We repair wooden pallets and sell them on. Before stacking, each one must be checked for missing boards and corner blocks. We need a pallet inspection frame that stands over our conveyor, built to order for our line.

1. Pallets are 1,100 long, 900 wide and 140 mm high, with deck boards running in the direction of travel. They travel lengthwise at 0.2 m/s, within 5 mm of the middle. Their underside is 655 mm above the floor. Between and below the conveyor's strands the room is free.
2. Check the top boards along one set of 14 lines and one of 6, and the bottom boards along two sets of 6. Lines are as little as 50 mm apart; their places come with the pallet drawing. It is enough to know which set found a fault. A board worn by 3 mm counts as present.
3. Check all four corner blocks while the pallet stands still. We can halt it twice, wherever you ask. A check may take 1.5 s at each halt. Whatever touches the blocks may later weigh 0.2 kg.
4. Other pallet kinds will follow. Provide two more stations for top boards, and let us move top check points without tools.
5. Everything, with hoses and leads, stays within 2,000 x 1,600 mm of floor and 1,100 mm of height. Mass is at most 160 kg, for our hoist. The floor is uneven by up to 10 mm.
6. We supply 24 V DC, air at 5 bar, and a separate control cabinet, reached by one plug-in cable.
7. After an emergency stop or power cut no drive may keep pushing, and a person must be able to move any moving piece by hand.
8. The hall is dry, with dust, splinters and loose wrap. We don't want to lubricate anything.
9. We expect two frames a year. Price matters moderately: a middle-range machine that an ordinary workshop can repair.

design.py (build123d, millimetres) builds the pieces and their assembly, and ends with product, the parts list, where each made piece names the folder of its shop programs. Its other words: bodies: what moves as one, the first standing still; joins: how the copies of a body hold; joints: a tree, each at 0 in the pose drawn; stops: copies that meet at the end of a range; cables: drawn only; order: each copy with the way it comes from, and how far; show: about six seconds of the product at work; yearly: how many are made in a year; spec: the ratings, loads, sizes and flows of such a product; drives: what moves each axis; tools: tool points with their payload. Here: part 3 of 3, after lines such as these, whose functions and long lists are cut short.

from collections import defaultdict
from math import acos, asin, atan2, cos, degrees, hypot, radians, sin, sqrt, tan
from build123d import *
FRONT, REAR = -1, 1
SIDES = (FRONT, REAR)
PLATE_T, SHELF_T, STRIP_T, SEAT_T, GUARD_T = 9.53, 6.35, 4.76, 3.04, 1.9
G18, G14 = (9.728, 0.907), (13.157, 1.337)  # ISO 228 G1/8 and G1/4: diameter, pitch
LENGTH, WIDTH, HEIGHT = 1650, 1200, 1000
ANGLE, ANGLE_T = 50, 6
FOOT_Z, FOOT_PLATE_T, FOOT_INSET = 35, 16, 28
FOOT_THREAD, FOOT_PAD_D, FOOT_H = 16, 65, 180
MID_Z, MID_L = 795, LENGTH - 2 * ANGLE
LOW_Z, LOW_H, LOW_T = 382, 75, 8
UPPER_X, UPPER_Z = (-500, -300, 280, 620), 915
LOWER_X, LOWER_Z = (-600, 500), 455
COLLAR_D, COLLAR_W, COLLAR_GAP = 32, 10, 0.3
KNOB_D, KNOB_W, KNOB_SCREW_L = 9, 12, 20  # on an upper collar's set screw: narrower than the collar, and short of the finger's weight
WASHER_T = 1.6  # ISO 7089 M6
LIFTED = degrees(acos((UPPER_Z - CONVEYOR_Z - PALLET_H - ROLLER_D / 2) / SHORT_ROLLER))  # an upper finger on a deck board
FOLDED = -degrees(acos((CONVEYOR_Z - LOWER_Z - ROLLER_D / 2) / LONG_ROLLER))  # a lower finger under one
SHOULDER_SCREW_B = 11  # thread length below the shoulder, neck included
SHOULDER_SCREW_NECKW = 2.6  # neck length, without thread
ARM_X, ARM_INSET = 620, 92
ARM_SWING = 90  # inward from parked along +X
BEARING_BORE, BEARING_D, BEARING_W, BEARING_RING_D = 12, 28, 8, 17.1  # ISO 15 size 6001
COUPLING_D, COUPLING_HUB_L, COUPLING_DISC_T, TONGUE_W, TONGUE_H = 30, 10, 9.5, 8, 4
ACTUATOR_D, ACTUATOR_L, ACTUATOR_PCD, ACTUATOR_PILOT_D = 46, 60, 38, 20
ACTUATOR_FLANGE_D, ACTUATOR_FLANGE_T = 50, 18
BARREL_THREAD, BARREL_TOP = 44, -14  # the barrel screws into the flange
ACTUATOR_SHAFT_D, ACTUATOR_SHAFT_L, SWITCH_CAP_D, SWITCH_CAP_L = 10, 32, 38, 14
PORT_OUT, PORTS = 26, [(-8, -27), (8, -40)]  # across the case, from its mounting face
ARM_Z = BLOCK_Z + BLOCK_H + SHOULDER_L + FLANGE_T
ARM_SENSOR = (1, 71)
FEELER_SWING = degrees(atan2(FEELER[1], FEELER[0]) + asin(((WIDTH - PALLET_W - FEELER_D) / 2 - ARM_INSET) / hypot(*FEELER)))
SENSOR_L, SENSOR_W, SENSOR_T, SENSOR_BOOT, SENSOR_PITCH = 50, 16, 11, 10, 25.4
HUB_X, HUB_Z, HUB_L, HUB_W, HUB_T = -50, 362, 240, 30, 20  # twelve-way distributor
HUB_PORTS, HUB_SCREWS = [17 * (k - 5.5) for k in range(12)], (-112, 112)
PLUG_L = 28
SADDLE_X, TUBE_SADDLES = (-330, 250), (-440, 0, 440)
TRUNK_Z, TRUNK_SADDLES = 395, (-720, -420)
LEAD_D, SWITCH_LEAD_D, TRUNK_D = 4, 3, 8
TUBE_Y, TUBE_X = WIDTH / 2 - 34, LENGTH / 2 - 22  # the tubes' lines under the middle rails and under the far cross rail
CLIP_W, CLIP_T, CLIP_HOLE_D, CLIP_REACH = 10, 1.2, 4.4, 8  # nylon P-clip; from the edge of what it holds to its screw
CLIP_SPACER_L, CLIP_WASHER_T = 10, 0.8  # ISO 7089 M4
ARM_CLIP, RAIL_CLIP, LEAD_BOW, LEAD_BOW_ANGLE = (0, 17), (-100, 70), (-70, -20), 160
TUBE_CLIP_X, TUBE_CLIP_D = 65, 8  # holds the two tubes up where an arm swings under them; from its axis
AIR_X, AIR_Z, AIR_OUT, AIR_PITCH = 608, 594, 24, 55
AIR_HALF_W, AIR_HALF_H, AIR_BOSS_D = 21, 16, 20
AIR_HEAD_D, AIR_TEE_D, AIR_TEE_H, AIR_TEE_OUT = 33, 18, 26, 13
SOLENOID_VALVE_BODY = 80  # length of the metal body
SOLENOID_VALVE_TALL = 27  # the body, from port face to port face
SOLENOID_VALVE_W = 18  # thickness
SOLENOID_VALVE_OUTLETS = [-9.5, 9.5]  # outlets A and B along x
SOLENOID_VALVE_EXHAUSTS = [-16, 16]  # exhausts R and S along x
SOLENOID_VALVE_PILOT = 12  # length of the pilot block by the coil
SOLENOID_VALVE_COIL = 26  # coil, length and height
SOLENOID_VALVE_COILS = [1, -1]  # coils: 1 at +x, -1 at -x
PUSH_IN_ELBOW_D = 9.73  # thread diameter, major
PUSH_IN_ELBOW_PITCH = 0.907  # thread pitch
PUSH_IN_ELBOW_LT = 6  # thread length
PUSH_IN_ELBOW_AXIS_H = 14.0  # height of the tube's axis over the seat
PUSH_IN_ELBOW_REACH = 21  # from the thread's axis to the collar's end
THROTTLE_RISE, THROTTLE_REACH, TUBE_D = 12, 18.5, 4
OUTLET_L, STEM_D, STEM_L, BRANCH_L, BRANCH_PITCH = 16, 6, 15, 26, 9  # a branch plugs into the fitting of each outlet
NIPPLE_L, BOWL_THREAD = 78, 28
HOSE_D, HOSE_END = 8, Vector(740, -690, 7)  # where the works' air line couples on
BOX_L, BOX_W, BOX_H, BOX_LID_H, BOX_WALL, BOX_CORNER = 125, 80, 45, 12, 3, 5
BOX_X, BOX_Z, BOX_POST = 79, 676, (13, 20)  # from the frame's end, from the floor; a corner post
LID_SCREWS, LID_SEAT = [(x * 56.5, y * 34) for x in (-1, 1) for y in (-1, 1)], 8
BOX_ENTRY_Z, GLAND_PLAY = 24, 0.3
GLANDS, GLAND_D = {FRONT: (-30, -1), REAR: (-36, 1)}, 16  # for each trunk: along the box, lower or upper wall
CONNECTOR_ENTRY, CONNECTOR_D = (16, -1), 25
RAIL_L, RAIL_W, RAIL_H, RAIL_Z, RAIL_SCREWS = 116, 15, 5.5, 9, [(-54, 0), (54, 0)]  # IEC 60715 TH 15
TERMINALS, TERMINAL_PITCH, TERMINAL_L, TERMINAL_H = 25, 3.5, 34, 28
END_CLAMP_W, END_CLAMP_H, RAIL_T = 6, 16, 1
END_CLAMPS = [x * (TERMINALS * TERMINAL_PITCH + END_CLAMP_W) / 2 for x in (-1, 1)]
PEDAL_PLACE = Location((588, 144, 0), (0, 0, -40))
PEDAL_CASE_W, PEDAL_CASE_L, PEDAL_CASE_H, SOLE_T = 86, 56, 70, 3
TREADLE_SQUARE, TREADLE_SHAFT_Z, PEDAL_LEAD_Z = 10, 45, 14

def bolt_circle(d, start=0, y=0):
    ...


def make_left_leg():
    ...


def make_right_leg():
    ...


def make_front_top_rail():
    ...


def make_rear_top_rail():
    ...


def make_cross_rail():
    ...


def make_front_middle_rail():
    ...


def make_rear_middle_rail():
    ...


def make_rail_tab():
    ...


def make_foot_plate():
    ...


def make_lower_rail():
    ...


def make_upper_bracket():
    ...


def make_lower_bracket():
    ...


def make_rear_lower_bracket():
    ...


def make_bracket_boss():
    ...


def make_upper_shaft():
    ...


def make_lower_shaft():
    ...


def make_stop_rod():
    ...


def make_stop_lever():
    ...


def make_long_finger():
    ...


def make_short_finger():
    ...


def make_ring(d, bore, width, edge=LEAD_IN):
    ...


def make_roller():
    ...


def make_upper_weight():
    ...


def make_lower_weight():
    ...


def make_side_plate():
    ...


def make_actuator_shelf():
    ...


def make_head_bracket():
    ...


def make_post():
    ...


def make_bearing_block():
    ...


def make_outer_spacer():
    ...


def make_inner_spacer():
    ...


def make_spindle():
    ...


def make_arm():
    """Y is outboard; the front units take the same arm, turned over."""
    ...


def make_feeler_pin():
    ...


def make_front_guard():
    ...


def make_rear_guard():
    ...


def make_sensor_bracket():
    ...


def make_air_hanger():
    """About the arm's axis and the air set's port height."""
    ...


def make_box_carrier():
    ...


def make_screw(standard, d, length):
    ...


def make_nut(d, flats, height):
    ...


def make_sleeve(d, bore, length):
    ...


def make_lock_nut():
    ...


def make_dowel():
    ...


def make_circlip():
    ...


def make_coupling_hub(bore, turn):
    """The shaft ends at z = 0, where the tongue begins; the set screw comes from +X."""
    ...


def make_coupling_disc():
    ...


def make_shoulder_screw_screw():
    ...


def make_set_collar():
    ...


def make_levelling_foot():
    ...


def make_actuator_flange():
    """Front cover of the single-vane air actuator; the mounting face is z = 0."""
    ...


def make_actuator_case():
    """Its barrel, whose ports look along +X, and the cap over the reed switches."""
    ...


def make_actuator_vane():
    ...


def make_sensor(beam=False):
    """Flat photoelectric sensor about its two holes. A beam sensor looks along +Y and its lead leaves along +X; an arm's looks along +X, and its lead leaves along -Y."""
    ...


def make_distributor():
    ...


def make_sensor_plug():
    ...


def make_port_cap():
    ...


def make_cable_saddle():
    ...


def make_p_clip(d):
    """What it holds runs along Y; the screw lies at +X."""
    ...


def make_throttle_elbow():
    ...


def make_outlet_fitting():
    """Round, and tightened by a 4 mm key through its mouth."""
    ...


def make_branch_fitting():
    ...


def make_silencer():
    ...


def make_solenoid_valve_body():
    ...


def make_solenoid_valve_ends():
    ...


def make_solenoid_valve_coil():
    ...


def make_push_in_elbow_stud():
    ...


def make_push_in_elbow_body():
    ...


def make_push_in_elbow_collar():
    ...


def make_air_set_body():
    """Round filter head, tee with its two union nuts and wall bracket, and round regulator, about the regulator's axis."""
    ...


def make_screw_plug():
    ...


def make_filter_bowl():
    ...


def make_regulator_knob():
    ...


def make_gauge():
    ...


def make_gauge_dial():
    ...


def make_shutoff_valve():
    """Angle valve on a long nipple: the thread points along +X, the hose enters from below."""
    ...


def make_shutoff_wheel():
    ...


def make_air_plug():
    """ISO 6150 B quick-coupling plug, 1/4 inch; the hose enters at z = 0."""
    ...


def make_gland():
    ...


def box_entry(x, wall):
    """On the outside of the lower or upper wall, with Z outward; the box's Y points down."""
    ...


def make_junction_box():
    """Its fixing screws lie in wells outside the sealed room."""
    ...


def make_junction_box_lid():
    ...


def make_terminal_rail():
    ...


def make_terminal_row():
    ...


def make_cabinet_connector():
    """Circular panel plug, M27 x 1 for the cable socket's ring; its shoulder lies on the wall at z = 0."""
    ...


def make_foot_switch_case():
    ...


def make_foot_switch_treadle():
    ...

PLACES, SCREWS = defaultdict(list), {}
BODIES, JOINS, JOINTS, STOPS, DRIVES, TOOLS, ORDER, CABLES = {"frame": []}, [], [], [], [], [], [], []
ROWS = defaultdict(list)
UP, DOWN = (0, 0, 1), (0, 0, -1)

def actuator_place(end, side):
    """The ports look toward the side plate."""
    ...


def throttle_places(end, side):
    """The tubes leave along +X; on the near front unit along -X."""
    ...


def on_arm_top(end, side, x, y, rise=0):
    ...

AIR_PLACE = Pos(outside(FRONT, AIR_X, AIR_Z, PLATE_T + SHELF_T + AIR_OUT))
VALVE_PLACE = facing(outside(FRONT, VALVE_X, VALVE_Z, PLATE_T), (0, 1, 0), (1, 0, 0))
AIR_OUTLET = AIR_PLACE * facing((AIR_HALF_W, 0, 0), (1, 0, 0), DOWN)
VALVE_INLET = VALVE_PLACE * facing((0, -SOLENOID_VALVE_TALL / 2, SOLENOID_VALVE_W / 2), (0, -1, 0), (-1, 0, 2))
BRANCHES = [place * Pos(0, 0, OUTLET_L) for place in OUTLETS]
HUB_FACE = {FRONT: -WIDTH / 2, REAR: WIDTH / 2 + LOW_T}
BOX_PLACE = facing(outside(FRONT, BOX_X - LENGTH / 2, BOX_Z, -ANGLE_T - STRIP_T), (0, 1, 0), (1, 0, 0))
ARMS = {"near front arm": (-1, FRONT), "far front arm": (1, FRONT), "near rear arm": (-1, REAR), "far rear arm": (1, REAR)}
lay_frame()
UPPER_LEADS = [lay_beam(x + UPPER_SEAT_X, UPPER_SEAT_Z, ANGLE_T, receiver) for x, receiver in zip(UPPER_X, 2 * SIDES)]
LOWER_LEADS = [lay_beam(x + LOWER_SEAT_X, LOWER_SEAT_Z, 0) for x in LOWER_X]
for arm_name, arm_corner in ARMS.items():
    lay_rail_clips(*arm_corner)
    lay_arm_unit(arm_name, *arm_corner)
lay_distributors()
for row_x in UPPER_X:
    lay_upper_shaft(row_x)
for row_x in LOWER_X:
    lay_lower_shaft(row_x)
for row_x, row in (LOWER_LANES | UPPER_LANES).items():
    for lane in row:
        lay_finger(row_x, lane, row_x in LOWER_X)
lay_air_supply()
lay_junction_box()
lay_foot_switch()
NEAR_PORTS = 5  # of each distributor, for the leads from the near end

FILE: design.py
def run(points, radius):
    """Straights through the corner points, joined by arcs."""
    points = [Vector(p) for p in points]
    marks = [(points[0], (points[1] - points[0]).normalized())]
    for a, b, c in zip(points, points[1:], points[2:]):
        before, after = (b - a).normalized(), (c - b).normalized()
        room = min((b - a).length * (1 if a is points[0] else 0.5), (c - b).length * (1 if c is points[-1] else 0.5))
        back = min(radius * tan(radians(before.get_angle(after)) / 2), room)
        marks += [(b - before * back, before), (b + after * back, after)]
    marks.append((points[-1], (points[-1] - points[-2]).normalized()))
    marks = [m for k, m in enumerate(marks) if k == 0 or (m[0] - marks[k - 1][0]).length > 1]
    return [["frame", [round(v, 2) for v in p], [round(v, 4) for v in way]] for p, way in marks]


def cable(d, points, radius=70, finish="black rubber", start=()):
    CABLES.append({"d": d, "finish": finish, "through": [*start, *run(points, radius)]})


def hank(x, y, z, width, drop, turns, step=-5):
    """Spare lead hanging in a coil."""
    shape = ((0.5, -0.55), (0.3, -1), (-0.4, -1), (-0.5, -0.55), (-0.2, 0), (0.2, 0))
    points = [(x + u * (width - 12 * k), y + step * (k + n / 6), z + v * (drop - 9 * k)) for k in range(turns) for n, (u, v) in enumerate(shape)]
    return points[:-1]


def floor_coil(x, y, r, start, turns):
    """Spare lead lying on the floor."""
    return [(x + (r - 2 * k) * cos(radians(start + 60 * k)), y + (r - 2 * k) * sin(radians(start + 60 * k)), 3 + 0.7 * k) for k in range(round(6 * turns) + 1)]


def to_port(side, port, saddle=True):
    """Through the nearer saddle on the lower rail to a plug of the distributor."""
    half = int(port >= NEAR_PORTS)
    way, rank = (-1, len(HUB_PORTS) - 1 - port) if half else (1, port)
    x, face, plug_x = SADDLE_X[half], HUB_FACE[side], HUB_X + HUB_PORTS[port]
    y, z = face + 6.5 + 5 * (rank // 4), HUB_Z + 5 * (rank % 4 - 1.5)
    far = face + HUB_T + PLUG_L + 18 + 4.5 * rank
    below = LOW_Z - LOW_H / 2 - 25 - 5 * rank
    under = [(x - way * 150, face - 25, below), (x - way * 110, y + 6, below)] if side == REAR else []
    held = [*under, (x - way * 50, y, z), (x + way * 40, y, z), (x + way * 100, far, HUB_Z)] if saddle else []
    return [*held, (plug_x, far, HUB_Z), (plug_x, face + HUB_T + PLUG_L, HUB_Z)]


def over_rail(side, start):
    """From an upper sensor over the edge of the middle rail's flange; the one above a swing arm first runs back along the flange."""
    if start.X > ARM_X:
        x, y, z = ARM_X - 220, side * (WIDTH / 2 - 20), MID_Z + ANGLE_T + LEAD_D
        return [start, start + (24, 0, 0), (start.X + 24, y, z), (x, y, z), (x, side * 536, z + 4), (x, side * 540, 740)]
    return [start, start + (22, 0, 0), (start.X + 24, side * 540, start.Z - 25), (start.X + 24, side * 540, MID_Z - 25)]


def lay_leads():
    upper = {FRONT: [(3, [(-462, -545, 420), *hank(-465, -548, 415, 130, 210, 3), (-425, -575, 405)]),
                     (4, [(-225, -600, 470), (-212, -618, 420), *hank(-218, -618, 420, 180, 180, 4, -4), (-190, -635, 420), (-160, -634, 320), (-150, -560, 315), (-140, -513, 335), (-112, -511, 360)]),
                     (6, [(395, -550, 500), (425, -560, 300), (450, -570, 60), *floor_coil(570, -620, 105, 180, 1.8), (440, -550, 90), (410, -570, 330)]),
                     (7, [(415, -535, 500), (440, -540, 300), (470, -530, 60), *floor_coil(570, -475, 85, 240, 1.7), (450, -520, 90), (390, -560, 320)])],
             REAR: [(3, [(-450, 560, 480), (-500, 570, 380)]), (4, [(-275, 560, 470), (-520, 565, 390)]),
                    (6, [(350, 560, 560), (430, 570, 380)]), (7, [(420, 560, 600), (440, 565, 380)])]}
    lower = {FRONT: [(0, [(-530, -525, 350), (-560, -530, 280), (-720, -520, 120), (-750, -500, 20), *floor_coil(-790, -410, 75, -30, 1.7), (-715, -535, 130), (-550, -585, 280), (-440, -585, 345)]),
                     (11, [(570, -530, 360), (520, -530, 335), *hank(470, -535, 350, 80, 90, 2, -4.5)[:-2], (410, -550, 350)])],
             REAR: [(0, [(-523, 555, 320), (-540, 560, 90), (-600, 470, 8), *floor_coil(-715, 465, 70, 30, 1.8), (-590, 460, 14), (-532, 562, 90), (-512, 565, 300)]),
                    (11, [(570, 540, 340), (530, 560, 300)])]}
    rise = CLIP_SPACER_L + CLIP_T + LEAD_D / 2
    near_x, far_x, clip_z = RAIL_CLIP[0] - ARM_X, RAIL_CLIP[0] + ARM_X, MID_Z - rise
    arm = {(-1, FRONT): [(near_x, -597, clip_z), (near_x, -597, 730), (-712, -514, 730), (-700, -512, 640), (-712, -555, 380), *hank(-690, -555, 400, 90, 130, 2), (-660, -545, 398), (-650, -530, 335), (-560, -510, 335), (-450, -515, 375), (-410, -570, 365)],
           (1, FRONT): [(far_x, -597, clip_z), (540, -588, 650), (520, -565, 600), (440, -570, 500), (400, -580, 380)],
           (-1, REAR): [(near_x, 626, clip_z), (-650, 624, 600), (-668, 570, 430), *hank(-665, 568, 365, 105, 195, 3), (-610, 545, 330)],
           (1, REAR): [(far_x, 597, clip_z), (552, 590, 620), (455, 578, 500), (455, 578, 370)]}
    for side in SIDES:
        for leads, (port, points) in zip(UPPER_LEADS, upper[side]):
            cable(LEAD_D, over_rail(side, leads[side]) + points + to_port(side, port, (side, port) != (FRONT, 4)))
        for leads, (port, points) in zip(LOWER_LEADS, lower[side]):
            cable(LEAD_D, [leads[side], leads[side] + (40, 0, 0)] + points + to_port(side, port))
    for name, (end, side) in ARMS.items():
        boot = on_arm_top(end, side, ARM_SENSOR[0] - SENSOR_PITCH / 2, ARM_SENSOR[1] - SENSOR_W / 2 - SENSOR_BOOT, SENSOR_T / 2)
        on_arm = [on_arm_top(end, side, ARM_CLIP[0], ARM_CLIP[1] + v * CLIP_W / 2, rise) for v in (1, -1)]
        on_rail = [on_arm_top(end, side, RAIL_CLIP[0], RAIL_CLIP[1] + v * CLIP_W / 2, clip_z - ARM_Z - STRIP_T) for v in (-1, 1)]
        carried = [[name, list(p), [0, -side, 0]] for p in (boot, *on_arm)]  # it leaves the arm over the axis
        bow = [["frame", list(on_arm_top(end, side, *LEAD_BOW, rise)), [cos(radians(LEAD_BOW_ANGLE)), side * sin(radians(LEAD_BOW_ANGLE)), 0]],
               ["frame", list(on_rail[0]), [0, side, 0]]]
        cable(LEAD_D, [on_rail[1]] + arm[end, side] + to_port(side, (1, 10)[end > 0]), 24, start=carried + bow)
        switches = actuator_place(end, side).position + (-end * SWITCH_CAP_D / 2, 0, -ACTUATOR_L - SWITCH_CAP_L / 2)
        hang = [(-500, side * 540, 550), (-470, side * 560, 480), (-480, side * 575, 400)] if end < 0 else [(430, side * 555, 490), (420, side * 585, 390)]
        cable(SWITCH_LEAD_D, [switches, switches + (-end * 30, 0, 0), *hang] + to_port(side, (2, 8)[end > 0]))
    reach = SOLENOID_VALVE_BODY / 2 + SOLENOID_VALVE_PILOT + SOLENOID_VALVE_COIL + 6
    far, near = ((VALVE_PLACE * Pos(end * reach, SOLENOID_VALVE_TALL / 2 + 14, SOLENOID_VALVE_W / 2)).position for end in SOLENOID_VALVE_COILS)
    cable(LEAD_D, [far, far + (18, 0, 0), (790, -578, 520), (790, -586, 400), (560, -592, 400), (400, -592, 400)] + to_port(FRONT, 5), 30)
    cable(LEAD_D, [near, near - (22, 0, 0), (575, -575, 480), (560, -584, 406), (400, -584, 404)] + to_port(FRONT, 9), 30)
    grip = [(PEDAL_PLACE * Pos(0, PEDAL_CASE_L / 2 + y, PEDAL_LEAD_Z)).position for y in (20, 70)]
    cable(LEAD_D, [*grip, (744, 310, 3), (846, 385, 3), (905, 490, 3), (880, 620, 3), (770, 660, 3), (540, 640, 3), (470, 580, 120), (450, 570, 260)] + to_port(REAR, 9), 120)


def lay_trunks():
    """Each distributor's trunk runs in its saddles to the junction box; the rear one crosses under the near cross rail."""
    def into_box(x, wall):
        return [(BOX_PLACE * box_entry(x, wall) * Pos(0, 0, z)).position for z in (42, -BOX_WALL - 6)]

    def cores(x, wall):
        pole, over = round(x / TERMINAL_PITCH) * TERMINAL_PITCH, RAIL_Z + TERMINAL_H + 14
        way = [(x, BOX_W / 2 - BOX_WALL - 6, BOX_ENTRY_Z), (x, TERMINAL_L / 2 + 3, BOX_ENTRY_Z), (x, TERMINAL_L / 2 + 11, over),
               (pole, TERMINAL_L / 4, over), (pole, TERMINAL_L / 4, RAIL_Z + TERMINAL_H - 6)]
        cable(2.4, [(BOX_PLACE * Pos(u, -wall * v, w)).position for u, v, w in way], 8)

    start, top, leg = HUB_X - HUB_L / 2, HEIGHT - ANGLE_T - 9, WIDTH / 2 - 16
    for side in SIDES:
        y = HUB_FACE[side] + 9
        points = [(start, y, HUB_Z), (start - 40, y, HUB_Z), (start - 100, y, TRUNK_Z)]
        if side == FRONT:
            points += [(BOX_X + GLANDS[side][0] - LENGTH / 2, y, TRUNK_Z)]
        else:
            points += [(-490, y, TRUNK_Z), (-550, y + 16, TRUNK_Z), (-645, y + 16, TRUNK_Z), (-690, y, TRUNK_Z), (-760, y, TRUNK_Z), (-760, y + 4, 315),
                       (-760, leg - 14, 315), (-808, leg - 8, 420), (-808, leg, 740), (-TUBE_X, leg, top), (-TUBE_X, -leg, top), (-TUBE_X + 8, -leg, MID_Z - 8)]
        cable(TRUNK_D, points + into_box(*GLANDS[side]), 26, "light grey plastic")
    for entry in (*GLANDS.values(), CONNECTOR_ENTRY):
        cores(*entry)


def lay_tubes():
    """Nylon tube, clipped under the rails and led down inside the legs: outlet A to the port that swings each arm in, B to the one that parks it."""
    for k, branch in enumerate(BRANCHES):
        for (end, side), (u, v) in zip(ARMS.values(), ((-1, 1), (-1, -1), (1, -1), (1, 1))):
            mouth = branch.position + (u * BRANCH_PITCH / 2, v * BRANCH_PITCH / 2, -BRANCH_L)
            x, y, low = mouth.X + 37, -TUBE_Y + 4.5 * (1 - v), mouth.Z - 24 + 4.5 * v
            points = [mouth + (0, 0, 10), (mouth.X, mouth.Y, low), (x, y, low)]
            elbow = (throttle_places(end, side)[k == (side == REAR)] * Pos(THROTTLE_REACH, 0, THROTTLE_RISE)).position
            rail_z, line = MID_Z - CLIP_T - TUBE_CLIP_D / 2, side * (TUBE_Y + (k - 0.5) * TUBE_D)
            leg_x, leg_y, top = TUBE_X + 5 * k - 2.5, WIDTH / 2 - 15.5 + 2.5 * v, HEIGHT - ANGLE_T - 8.5 + 2.5 * v
            if (end, side) == (1, FRONT):
                points += [(x + 10, elbow.Y, elbow.Z)]
            elif side == FRONT:
                drop = -ARM_X - 52 - 5 * k
                points += [(x, y, 680 - 8 * k), (leg_x - 16, line, 680 - 8 * k), (leg_x - 16, line, rail_z), (drop, line, rail_z),
                           (drop, elbow.Y + 20, rail_z - 30), (drop - 14, elbow.Y + 20, elbow.Z)]
            else:
                points += [(x, y, 700 - 8 * k), (leg_x, -leg_y, 700 - 8 * k), (leg_x, -leg_y, top), (leg_x, leg_y, top)]
                if end < 0:
                    drop, wall = 116 - ARM_X + 6 * k, WIDTH / 2 - 10 + 5 * k
                    points += [(leg_x, leg_y, rail_z - 6), (leg_x - 70, line, rail_z), (drop + 36, line, rail_z), (drop, wall, rail_z), (drop, wall, elbow.Z)]
                else:
                    points += [(leg_x, leg_y, elbow.Z), (ARM_X + 90, leg_y, elbow.Z)]
                points += [elbow + (20, 0, 0)]
            points += [elbow - (4, 0, 0), elbow + (10, 0, 0)] if (end, side) == (-1, FRONT) else [elbow - (10, 0, 0)]
            cable(TUBE_D, points, 18, "#ece6d6 plastic")
    outlet, inlet = ((place * Pos(PUSH_IN_ELBOW_REACH - 10, 0, PUSH_IN_ELBOW_AXIS_H)).position for place in (AIR_OUTLET, VALVE_INLET))
    corner = (VALVE_INLET * Pos(PUSH_IN_ELBOW_REACH + 28, 0, PUSH_IN_ELBOW_AXIS_H)).position
    cable(6, [outlet, (outlet.X, outlet.Y, 520), (610, -600, 520), (corner.X, corner.Y, 520), corner, inlet], 25)
    hose = AIR_PLACE.position + (-AIR_PITCH - AIR_HALF_W - NIPPLE_L, 0, -25)
    cable(HOSE_D, [hose, hose + (0, 0, -90), (440, -572, 430), (440, -575, 300), (462, -600, 70), (500, -690, 16), (600, -745, 5), HOSE_END - (50, 0, 0), HOSE_END + (10, 0, 0)], 50)


lay_leads()
lay_trunks()
lay_tubes()

if __name__ == "__main__":
    def copies(piece, shape=None):
        shape = shape or make_screw(*SCREWS[piece])
        return [place * shape for place in PLACES[piece]]

    assembly = Compound(children=[
        *copies("Front top rail", make_front_top_rail()),  # Front top rail
        *copies("Rear top rail", make_rear_top_rail()),  # Rear top rail
        *copies("Cross rail", make_cross_rail()),  # Cross rail
        *copies("Left leg", make_left_leg()),  # Left leg
        *copies("Right leg", make_right_leg()),  # Right leg
        *copies("Front middle rail", make_front_middle_rail()),  # Front middle rail
        *copies("Rear middle rail", make_rear_middle_rail()),  # Rear middle rail
        *copies("Rail tab", make_rail_tab()),  # Rail tab
        *copies("Foot plate", make_foot_plate()),  # Foot plate
        *copies("Lower rail", make_lower_rail()),  # Lower rail
        *copies("Levelling foot", make_levelling_foot()),  # Levelling foot
        *copies("Foot nut", make_nut(FOOT_THREAD, 24, 8)),  # Foot nut
        *copies("Upper bracket", make_upper_bracket()),  # Upper bracket
        *copies("Bracket boss", make_bracket_boss()),  # Bracket boss
        *copies("Lower bracket", make_lower_bracket()),  # Lower bracket
        *copies("Rear lower bracket", make_rear_lower_bracket()),  # Rear lower bracket
        *copies("Upper shaft", make_upper_shaft()),  # Upper shaft
        *copies("Lower shaft", make_lower_shaft()),  # Lower shaft
        *copies("Stop lever", make_stop_lever()),  # Stop lever
        *copies("Dowel", make_dowel()),  # Dowel

        *copies("Stop rod", make_stop_rod()),  # Stop rod
        *copies("Set collar", make_set_collar()),  # Set collar
        *copies("Collar knob", make_ring(KNOB_D, 6, KNOB_W)),  # Collar knob
        *copies("Long finger", make_long_finger()),  # Long finger
        *copies("Short finger", make_short_finger()),  # Short finger
        *copies("Roller", make_roller()),  # Roller
        *copies("Roller axle", make_shoulder_screw_screw()),  # Roller axle
        *copies("Axle washer", make_sleeve(12, 6.4, WASHER_T)),  # Axle washer
        *copies("Axle nut", make_lock_nut()),  # Axle nut
        *copies("Upper weight", make_upper_weight()),  # Upper weight
        *copies("Lower weight", make_lower_weight()),  # Lower weight
        *copies("Weight washer", make_sleeve(12, 6.4, WASHER_T)),  # Weight washer
        *copies("Weight nut", make_lock_nut()),  # Weight nut
        *copies("Side plate", make_side_plate()),  # Side plate
        *copies("Actuator shelf", make_actuator_shelf()),  # Actuator shelf
        *copies("Head bracket", make_head_bracket()),  # Head bracket
        *copies("Post", make_post()),  # Post
        *copies("Bearing block", make_bearing_block()),  # Bearing block
        *copies("Outer spacer", make_outer_spacer()),  # Outer spacer
        *copies("Inner spacer", make_inner_spacer()),  # Inner spacer
        *copies("Bearing inner ring", make_sleeve(BEARING_RING_D, BEARING_BORE, BEARING_W)),  # Bearing inner ring
        *copies("Bearing outer ring", make_ring(BEARING_D, BEARING_RING_D + 0.1, BEARING_W, 0.3)),  # Bearing outer ring
        *copies("Spindle", make_spindle()),  # Spindle
        *copies("Circlip", make_circlip()),  # Circlip
        *copies("Coupling drive hub", make_coupling_hub(ACTUATOR_SHAFT_D, 0)),  # Coupling drive hub
        *copies("Coupling disc", make_coupling_disc()),  # Coupling disc
        *copies("Coupling spindle hub", make_coupling_hub(BEARING_BORE, 90)),  # Coupling spindle hub
        *copies("Arm", make_arm()),  # Arm
        *copies("Feeler pin", make_feeler_pin()),  # Feeler pin
        *copies("Front guard", make_front_guard()),  # Front guard
        *copies("Rear guard", make_rear_guard()),  # Rear guard
        *copies("Actuator flange", make_actuator_flange()),  # Actuator flange
        *copies("Actuator case", make_actuator_case()),  # Actuator case
        *copies("Actuator vane", make_actuator_vane()),  # Actuator vane
        *copies("Throttle elbow", make_throttle_elbow()),  # Throttle elbow
        *copies("Sensor bracket", make_sensor_bracket()),  # Sensor bracket
        *copies("Beam emitter", make_sensor(beam=True)),  # Beam emitter
        *copies("Beam receiver", make_sensor(beam=True)),  # Beam receiver
        *copies("Arm sensor", make_sensor()),  # Arm sensor
        *copies("Distributor", make_distributor()),  # Distributor
        *copies("Sensor plug", make_sensor_plug()),  # Sensor plug
        *copies("Port cap", make_port_cap()),  # Port cap
        *copies("Cable saddle", make_cable_saddle()),  # Cable saddle
        *copies("Lead clip", make_p_clip(LEAD_D)),  # Lead clip
        *copies("Tube clip", make_p_clip(TUBE_CLIP_D)),  # Tube clip
        *copies("Clip spacer", make_sleeve(8, 4.3, CLIP_SPACER_L)),  # Clip spacer
        *copies("Clip washer", make_sleeve(9, 4.3, CLIP_WASHER_T)),  # Clip washer
        *copies("Air hanger", make_air_hanger()),  # Air hanger
        *copies("Air set body", make_air_set_body()),  # Air set body
        *copies("Filter bowl", make_filter_bowl()),  # Filter bowl
        *copies("Regulator knob", make_regulator_knob()),  # Regulator knob
        *copies("Gauge", make_gauge()),  # Gauge
        *copies("Gauge dial", make_gauge_dial()),  # Gauge dial
        *copies("Screw plug", make_screw_plug()),  # Screw plug
        *copies("Shutoff valve", make_shutoff_valve()),  # Shutoff valve
        *copies("Shutoff wheel", make_shutoff_wheel()),  # Shutoff wheel
        *copies("Air plug", make_air_plug()),  # Air plug
        *copies("Valve body", make_solenoid_valve_body()),  # Valve body
        *copies("Valve ends", make_solenoid_valve_ends()),  # Valve ends
        *copies("Valve coil", make_solenoid_valve_coil()),  # Valve coil
        *copies("Supply elbow stud", make_push_in_elbow_stud()),  # Supply elbow stud
        *copies("Supply elbow body", make_push_in_elbow_body()),  # Supply elbow body
        *copies("Supply elbow collar", make_push_in_elbow_collar()),  # Supply elbow collar
        *copies("Outlet fitting", make_outlet_fitting()),  # Outlet fitting
        *copies("Branch fitting", make_branch_fitting()),  # Branch fitting
        *copies("Silencer", make_silencer()),  # Silencer
        *copies("Box carrier", make_box_carrier()),  # Box carrier
        *copies("Junction box", make_junction_box()),  # Junction box
        *copies("Junction box lid", make_junction_box_lid()),  # Junction box lid
        *copies("Terminal rail", make_terminal_rail()),  # Terminal rail
        *copies("Terminal row", make_terminal_row()),  # Terminal row
        *copies("Cabinet connector", make_cabinet_connector()),  # Cabinet connector
        *copies("Connector nut", make_nut(CONNECTOR_D, 30, 4)),  # Connector nut
        *copies("Gland M16", make_gland()),  # Gland M16
        *copies("Gland nut M16", make_nut(GLAND_D, 20, 5)),  # Gland nut M16
        *copies("Foot switch case", make_foot_switch_case()),  # Foot switch case
        *copies("Foot switch treadle", make_foot_switch_treadle()),  # Foot switch treadle
        *copies("Cap screw M3x6"),  # Cap screw M3x6
        *copies("Cap screw M3x16"),  # Cap screw M3x16
        *copies("Cap screw M3x25"),  # Cap screw M3x25
        *copies("Cap screw M4x8"),  # Cap screw M4x8
        *copies("Cap screw M4x10"),  # Cap screw M4x10
        *copies("Cap screw M4x12"),  # Cap screw M4x12
        *copies("Cap screw M4x16"),  # Cap screw M4x16
        *copies("Cap screw M4x20"),  # Cap screw M4x20
        *copies("Cap screw M4x25"),  # Cap screw M4x25
        *copies("Cap screw M5x14"),  # Cap screw M5x14
        *copies("Cap screw M6x16"),  # Cap screw M6x16
        *copies("Cap screw M6x22"),  # Cap screw M6x22
        *copies("Cap screw M6x35"),  # Cap screw M6x35
        *copies("Black cap screw M6x16"),  # Black cap screw M6x16
        *copies("Button screw M6x16"),  # Button screw M6x16
        *copies("Button screw M6x20"),  # Button screw M6x20
        *copies("Flat screw M4x10"),  # Flat screw M4x10
        *copies("Flat screw M4x12"),  # Flat screw M4x12
        *copies("Flat screw M4x30"),  # Flat screw M4x30
        *copies("Set screw M5x8"),  # Set screw M5x8
        *copies("Set screw M5x20"),  # Set screw M5x20
        *copies("Set screw M6x6"),  # Set screw M6x6
        *copies("Set screw M6x10"),  # Set screw M6x10
        *copies("Set screw M6x20"),  # Set screw M6x20
    ])


# ---------------------------------------------------------------- the product

def thread(male, d, pitch, start, way, length):
    return {"male": male, "d": d, "pitch": pitch, "from": list(start), "to": list(Vector(start) + Vector(way) * length)}


def bought(name, material, finish, grams, *threads):
    return {"bought": name, "material": material, "finish": finish, "grams": grams, "threads": list(threads)}


def swung(*pairs):
    return {name: angle for row, angle in pairs for name in ROWS[row]}


def feeling(corners):
    """The arms at that end stop on the pallet; the other two meet nothing, run on, and so prove their end switches."""
    return {name: FEELER_SWING if end == corners else ARM_SWING for name, (end, _) in ARMS.items()}


S235, LEADED, BEIGE, ZINC, BLUE, BLACK = "mild steel S235", "free-cutting steel 11SMnPb30", "#e6d8bf paint", "zinc steel", "#0b5cc0 plastic", "black plastic"
MADE = {
    (S235, BEIGE): ("Front top rail", "Rear top rail", "Cross rail", "Left leg", "Right leg", "Front middle rail", "Rear middle rail", "Rail tab", "Lower rail"),
    (S235, ZINC): ("Upper bracket", "Lower bracket", "Rear lower bracket", "Stop lever", "Side plate", "Actuator shelf", "Head bracket", "Arm", "Sensor bracket", "Box carrier"),
    (S235, "black paint"): ("Air hanger",),
    ("stainless steel 304", "stainless steel"): ("Front guard", "Rear guard"),
    ("steel C45", "chrome"): ("Upper shaft", "Lower shaft"),
    ("hardened shaft steel", "chrome"): ("Stop rod",),
    ("steel C45", "blackened steel"): ("Spindle",),
    (LEADED, ZINC): ("Bracket boss", "Upper weight", "Lower weight", "Post", "Feeler pin"),
    (LEADED, "blackened steel"): ("Outer spacer", "Inner spacer"),
    ("PA6", BLUE): ("Long finger", "Short finger", "Roller"),
    ("aluminium 6061-T6", "aluminium"): ("Bearing block",),
}
ACTUATOR = "pneumatic vane rotary actuator 46 x 60, 90 degrees, 2.8 N m at 5 bar, with two reed switches 24 V"
VALVE = "pneumatic solenoid valve 5/3, G1/8, 24 V DC, two coils with diode plugs, spring-centred, exhausted middle"
COUPLING = "Oldham coupling 30 x 30, bores 10 and 12, 7 N m"
SHUTOFF = "venting hand shut-off valve on a G1/4 nipple, 8 mm hose, 10 bar"
ENCLOSURE = "die-cast aluminium enclosure 125 x 80 x 57 with sealed lid, supplied with two M16 entries and one M25"
TERMINAL_STRIP = "rail terminal strip, 25 push-in terminals 1.5 mm2, 17 A, one for earth, with end clamps on TH 15 rail"
FOOT_SWITCH = "foot switch with side treadle, momentary, 24 V 2 A, with cord grip"
GAUGE = "back-entry pressure gauge 40, 0 to 10 bar, G1/8, black case, bright bezel"
ELBOW = "push-in elbow G1/8, 6 mm tube, swivelling, 10 bar"
AIR_SET = "air filter and regulator set, G1/4 inlet, 0.5 to 7 bar, with wall bracket"

product = {
    "name": "Pallet inspection frame with feeler rows and swing arms",
    "yearly": 2,
    "pieces": {
        **{name: {"folder": name.lower().replace(" ", "_"), "material": material, "finish": finish} for (material, finish), names in MADE.items() for name in names},
        **{name: {"bought": f"{standard} M{d}x{length}", "finish": "blackened steel" if name.startswith(("Black", "Set")) else ZINC} for name, (standard, d, length) in SCREWS.items()},
        "Levelling foot": bought("levelling foot M16 x 160, steel pad 65, 1000 kg", "steel", ZINC, 480, thread(True, FOOT_THREAD, 2, (0, 0, FOOT_H), DOWN, FOOT_H - 23)),
        "Foot plate": {"folder": "foot_plate", "material": S235, "finish": BEIGE, "threads": [thread(False, FOOT_THREAD, 2, (FOOT_INSET, FOOT_INSET, 0), UP, FOOT_PLATE_T)]},
        "Foot nut": {"bought": "ISO4035 M16", "finish": ZINC},
        "Set collar": bought("set collar 20 x 32 x 10, M6", "steel", "blackened steel", 37, thread(False, 6, 1, (COLLAR_D / 2, 0, 0), (-1, 0, 0), 6)),
        "Collar knob": bought("knurled knob 9 x 12, M6 through, turned to order", "aluminium", "aluminium", 1.1, thread(False, 6, 1, (0, 0, 0), UP, KNOB_W)),
        "Dowel": {"bought": "ISO2338 5x14"},
        "Roller axle": bought("shoulder screw 8 x 25, M6, ISO 7379, 12.9", "alloy steel 12.9", ZINC, 17,
                              thread(True, 6, 1, (0, 0, -SHOULDER_SCREW_NECKW), DOWN, SHOULDER_SCREW_B - SHOULDER_SCREW_NECKW)),
        "Axle washer": {"bought": "ISO7089 M6", "finish": ZINC},
        "Axle nut": {"bought": "ISO7040 M6", "finish": ZINC},
        "Weight washer": {"bought": "ISO7089 M6", "finish": ZINC},
        "Weight nut": {"bought": "ISO7040 M6", "finish": ZINC},
        "Circlip": bought("shaft circlip DIN 471 12 x 1, groove 11.5 x 1.1", "spring steel", "blackened steel", 0.5),
        **{f"Coupling {end} hub": bought(COUPLING, "aluminium", "aluminium", 18, thread(False, 5, 0.8, (COUPLING_D / 2, 0, -COUPLING_HUB_L / 2), (-1, 0, 0), (COUPLING_D - bore) / 2))
           for end, bore in (("drive", ACTUATOR_SHAFT_D), ("spindle", BEARING_BORE))},
        "Coupling disc": bought(COUPLING, "acetal (POM)", BLACK, 7),
        "Bearing inner ring": {"bought": "BEARING 6001"},
        "Bearing outer ring": {"bought": "BEARING 6001"},
        "Actuator case": bought(ACTUATOR, "aluminium", "black paint", 180, *[thread(False, 5, 0.8, (PORT_OUT, y, z), (-1, 0, 0), 7) for y, z in PORTS],
                                thread(True, BARREL_THREAD, 1, (0, 0, BARREL_TOP), DOWN, ACTUATOR_FLANGE_T + BARREL_TOP)),
        "Actuator flange": bought(ACTUATOR, "aluminium", "aluminium", 95, *[thread(False, 5, 0.8, (x, y, 0), DOWN, 12) for x, y in bolt_circle(ACTUATOR_PCD)],
                                  thread(False, BARREL_THREAD, 1, (0, 0, BARREL_TOP), DOWN, ACTUATOR_FLANGE_T + BARREL_TOP)),
        "Actuator vane": bought(ACTUATOR, "steel", "steel", 70),
        "Throttle elbow": bought("push-in elbow with two-way throttle M5, 4 mm tube, swivelling, 10 bar", "brass", BLACK, 6, thread(True, 5, 0.8, (0, 0, 0), DOWN, 4)),
        "Beam emitter": bought("photoelectric sensor, through-beam emitter with 2 mm slit mask, 24 V 0.6 W", "pbt", BLACK, 15),
        "Beam receiver": bought("photoelectric sensor, through-beam receiver with 2 mm slit mask, 24 V 0.6 W", "pbt", BLACK, 15),
        "Arm sensor": bought("photoelectric sensor, diffuse with background suppression, 24 V 0.7 W", "pbt", BLACK, 15),
        "Distributor": bought("passive distribution box, 12 connectors M8 of 4 pins, moulded-in trunk cable, 30 V 2 A", "pbt", BLACK, 170, *[thread(False, 8, 1, (x, 0, HUB_T), DOWN, 8) for x in HUB_PORTS]),
        "Sensor plug": bought("moulded cable plug M8 A, 4 pins, straight, 30 V, 3 A", "brass", BLACK, 6, thread(True, 8, 1, (0, 0, 0), DOWN, 6)),
        "Port cap": bought("blanking cap M8 x 1", "PA6", BLACK, 1, thread(True, 8, 1, (0, 0, 0), DOWN, 6)),
        "Cable saddle": bought("self-adhesive cable saddle 22 x 14", "PA6", "white plastic", 3),
        "Lead clip": bought("nylon P-clip 4 mm, 10 wide, M4, black", "PA6", BLACK, 0.55),
        "Tube clip": bought("nylon P-clip 8 mm, 10 wide, M4, black", "PA6", BLACK, 0.75),
        "Clip spacer": bought("aluminium round spacer M4 x 10, plain, outside 8", "aluminium", "aluminium", 1),
        "Clip washer": {"bought": "ISO7089 M4", "finish": ZINC},
        "Air set body": bought(AIR_SET, "aluminium", "aluminium", 190, thread(False, *G14, (-AIR_PITCH - AIR_HALF_W, 0, 0), (1, 0, 0), 12),
                               thread(False, *G18, (AIR_HALF_W, 0, 0), (-1, 0, 0), 8), thread(False, *G18, (0, -AIR_HALF_W, 0), (0, 1, 0), 8),
                               thread(False, *G18, (-AIR_PITCH / 2, -AIR_TEE_OUT, 0), (0, 1, 0), 8), thread(False, *G18, (0, 0, AIR_HALF_H), DOWN, 8),
                               *[thread(False, BOWL_THREAD, 1.5, (x, 0, -AIR_HALF_H), UP, 7) for x in (0, -AIR_PITCH)]),
        "Filter bowl": bought(AIR_SET, "PC", "#9aa4ac plastic", 60, thread(True, BOWL_THREAD, 1.5, (0, 0, 0), UP, 6)),
        "Regulator knob": bought(AIR_SET, "acetal (POM)", BLACK, 60, thread(True, BOWL_THREAD, 1.5, (0, 0, 0), UP, 6)),
        "Gauge": bought(GAUGE, "brass", "black paint", 50, thread(True, *G18, (0, 0, 0), DOWN, 7)),
        "Gauge dial": bought(GAUGE, "stainless steel", "stainless steel", 10),
        "Screw plug": bought("hexagon screw plug G1/8 with collar and seal, 10 bar", "brass", "brass", 12, thread(True, *G18, (0, 0, 0), DOWN, 6)),
        "Shutoff valve": bought(SHUTOFF, "brass", "dark grey paint", 128, thread(True, *G14, (0, 0, 0), (1, 0, 0), 10)),
        "Shutoff wheel": bought(SHUTOFF, "aluminium", "aluminium", 12),
        "Air plug": bought("quick-coupling air plug ISO 6150 B, push-in for 8 mm hose, 10 bar", "brass", "nickel", 25),
        "Valve body": bought(VALVE, "aluminium", "aluminium", 78, *[thread(False, *G18, (x, SOLENOID_VALVE_TALL / 2, SOLENOID_VALVE_W / 2), (0, -1, 0), 8) for x in SOLENOID_VALVE_OUTLETS],
                             *[thread(False, *G18, (x, -SOLENOID_VALVE_TALL / 2, SOLENOID_VALVE_W / 2), (0, 1, 0), 8) for x in (0, *SOLENOID_VALVE_EXHAUSTS)]),
        "Valve coil": bought(VALVE, "pa6 over copper", BLACK, 110),
        "Valve ends": bought(VALVE, "pa6", BLACK, 12),
        "Supply elbow stud": bought(ELBOW, "brass", "nickel", 8.9, thread(True, PUSH_IN_ELBOW_D, PUSH_IN_ELBOW_PITCH, (0, 0, 0), DOWN, PUSH_IN_ELBOW_LT)),
        "Supply elbow body": bought(ELBOW, "pbt", BLACK, 4),
        "Supply elbow collar": bought(ELBOW, "pom", "blue plastic", 0.2),
        "Outlet fitting": bought("push-in fitting G1/8, 6 mm tube, round, with hexagon socket, 10 bar", "brass", "nickel", 12, thread(True, *G18, (0, 0, 0), DOWN, 6)),
        "Branch fitting": bought("push-in four-way branch, 6 mm plug-in stem, 4 mm tube, 10 bar", "pbt", BLACK, 9),
        "Silencer": bought("sintered exhaust silencer G1/8 with hexagon socket", "brass", "brass", 6, thread(True, *G18, (0, 0, 0), DOWN, 6)),
        "Junction box": bought(ENCLOSURE, "aluminium", "grey paint", 310, *[thread(False, 4, 0.7, (x, y, BOX_H), DOWN, 12) for x, y in LID_SCREWS],
                               *[thread(False, 3, 0.5, (x, y, RAIL_Z), DOWN, 7) for x, y in RAIL_SCREWS]),
        "Junction box lid": bought(ENCLOSURE, "aluminium", "grey paint", 125),
        "Terminal rail": bought(TERMINAL_STRIP, "steel", ZINC, 20),
        "Terminal row": bought(TERMINAL_STRIP, "PA6", "light grey plastic", 80, *[thread(False, 3, 0.5, (x, 0, END_CLAMP_H), DOWN, END_CLAMP_H - RAIL_H) for x in END_CLAMPS]),
        "Cabinet connector": bought("circular connector M27, 26 pins, panel plug with M25 stem and leads, IP67, 8 A", "brass", "nickel", 70, thread(True, CONNECTOR_D, 1.5, (0, 0, 0), DOWN, 9)),
        "Connector nut": bought("gland lock nut M25 x 1.5", "brass", "nickel", 10, thread(False, CONNECTOR_D, 1.5, (0, 0, 0), UP, 4)),
        "Foot switch case": bought(FOOT_SWITCH, "aluminium", "black paint", 480),
        "Foot switch treadle": bought(FOOT_SWITCH, "PA6", BLACK, 130),
        "Gland M16": {"bought": "GLAND M16", "finish": BLACK},
        "Gland nut M16": bought("gland lock nut M16 x 1.5", "PA6", BLACK, 2, thread(False, 16, 1.5, (0, 0, 0), UP, 5)),
    },
    "bodies": BODIES,
    "joins": JOINS,
    "joints": JOINTS,
    "stops": STOPS,
    "drives": DRIVES,
    "tools": TOOLS,
    # Rails, all from the separate cabinet through the 26-pin connector and the rail terminals of the junction box:
    #   24 V sensor rail, 0.5 A, fused 1 A in the cabinet: by the two trunk cables to the distributors and on to every sensor.
    #   24 V valve rail, 0.13 A a coil, fused in the cabinet: two controller outputs, park and swing, both behind its emergency stop,
    #     by the front trunk and each by its own lead to its coil, with a diode in the plug. The stop, a power cut or a broken lead lets the spool spring
    #     to the middle, which shuts the supply and vents both sides of all four vanes: the arms halt, and a hand can move them.
    #   Air, 5 bar: plug, hose, shut-off valve, filter, regulator, 6 mm tube, 5/3 valve, two branches, a pair of 4 mm tubes to each actuator.
    #     The throttles act both ways, so the first stroke after venting is no faster than the others.
    # Front distributor: four beam receivers, two arm sensors and two pairs of reed switches, each by its own lead to controller inputs;
    #   two beam emitters (supply only); the two valve coils.
    # Rear distributor: two beam receivers, four beam emitters, two arm sensors and two pairs of reed switches likewise;
    #   the foot switch, to an input that swings the arms for setting up, while it is held.
    # The 25 terminals: 19 inputs, 2 outputs, 24 V, 0 V twice, and earth, which bonds rail, box and frame.
    # The conveyor may run only while the reed switches report all four arms parked.
    "cables": CABLES,
    "order": ORDER,
    "show": [
        {"move": swung((LOWER_X[1], FOLDED)), "seconds": 0.4},
        {"move": swung((UPPER_X[2], LIFTED)), "seconds": 0.4},
        {"move": feeling(1), "seconds": 0.7},
        {"move": swung(("arms", 0)), "seconds": 0.7},
        {"move": swung((UPPER_X[0], LIFTED)), "seconds": 0.4},
        {"move": feeling(-1), "seconds": 0.7},
        {"move": swung(("arms", 0)), "seconds": 0.7},
        {"move": swung((LOWER_X[0], FOLDED)), "seconds": 0.4},
        *[{"move": swung((x, 0)), "seconds": 0.4} for x in (LOWER_X[1], UPPER_X[2], UPPER_X[0], LOWER_X[0])],
    ],
    "spec": {
        "grams": 145000,
        "volts": 24,
        "flows": [{"of": "air", "bar": 5, "bore": 4, "in": list(AIR_PLACE.position + (-AIR_PITCH - AIR_HALF_W - NIPPLE_L, 0, -36)),
                   "out": list((AIR_OUTLET * Pos(PUSH_IN_ELBOW_REACH - 10, 0, PUSH_IN_ELBOW_AXIS_H)).position)}],
    },
}
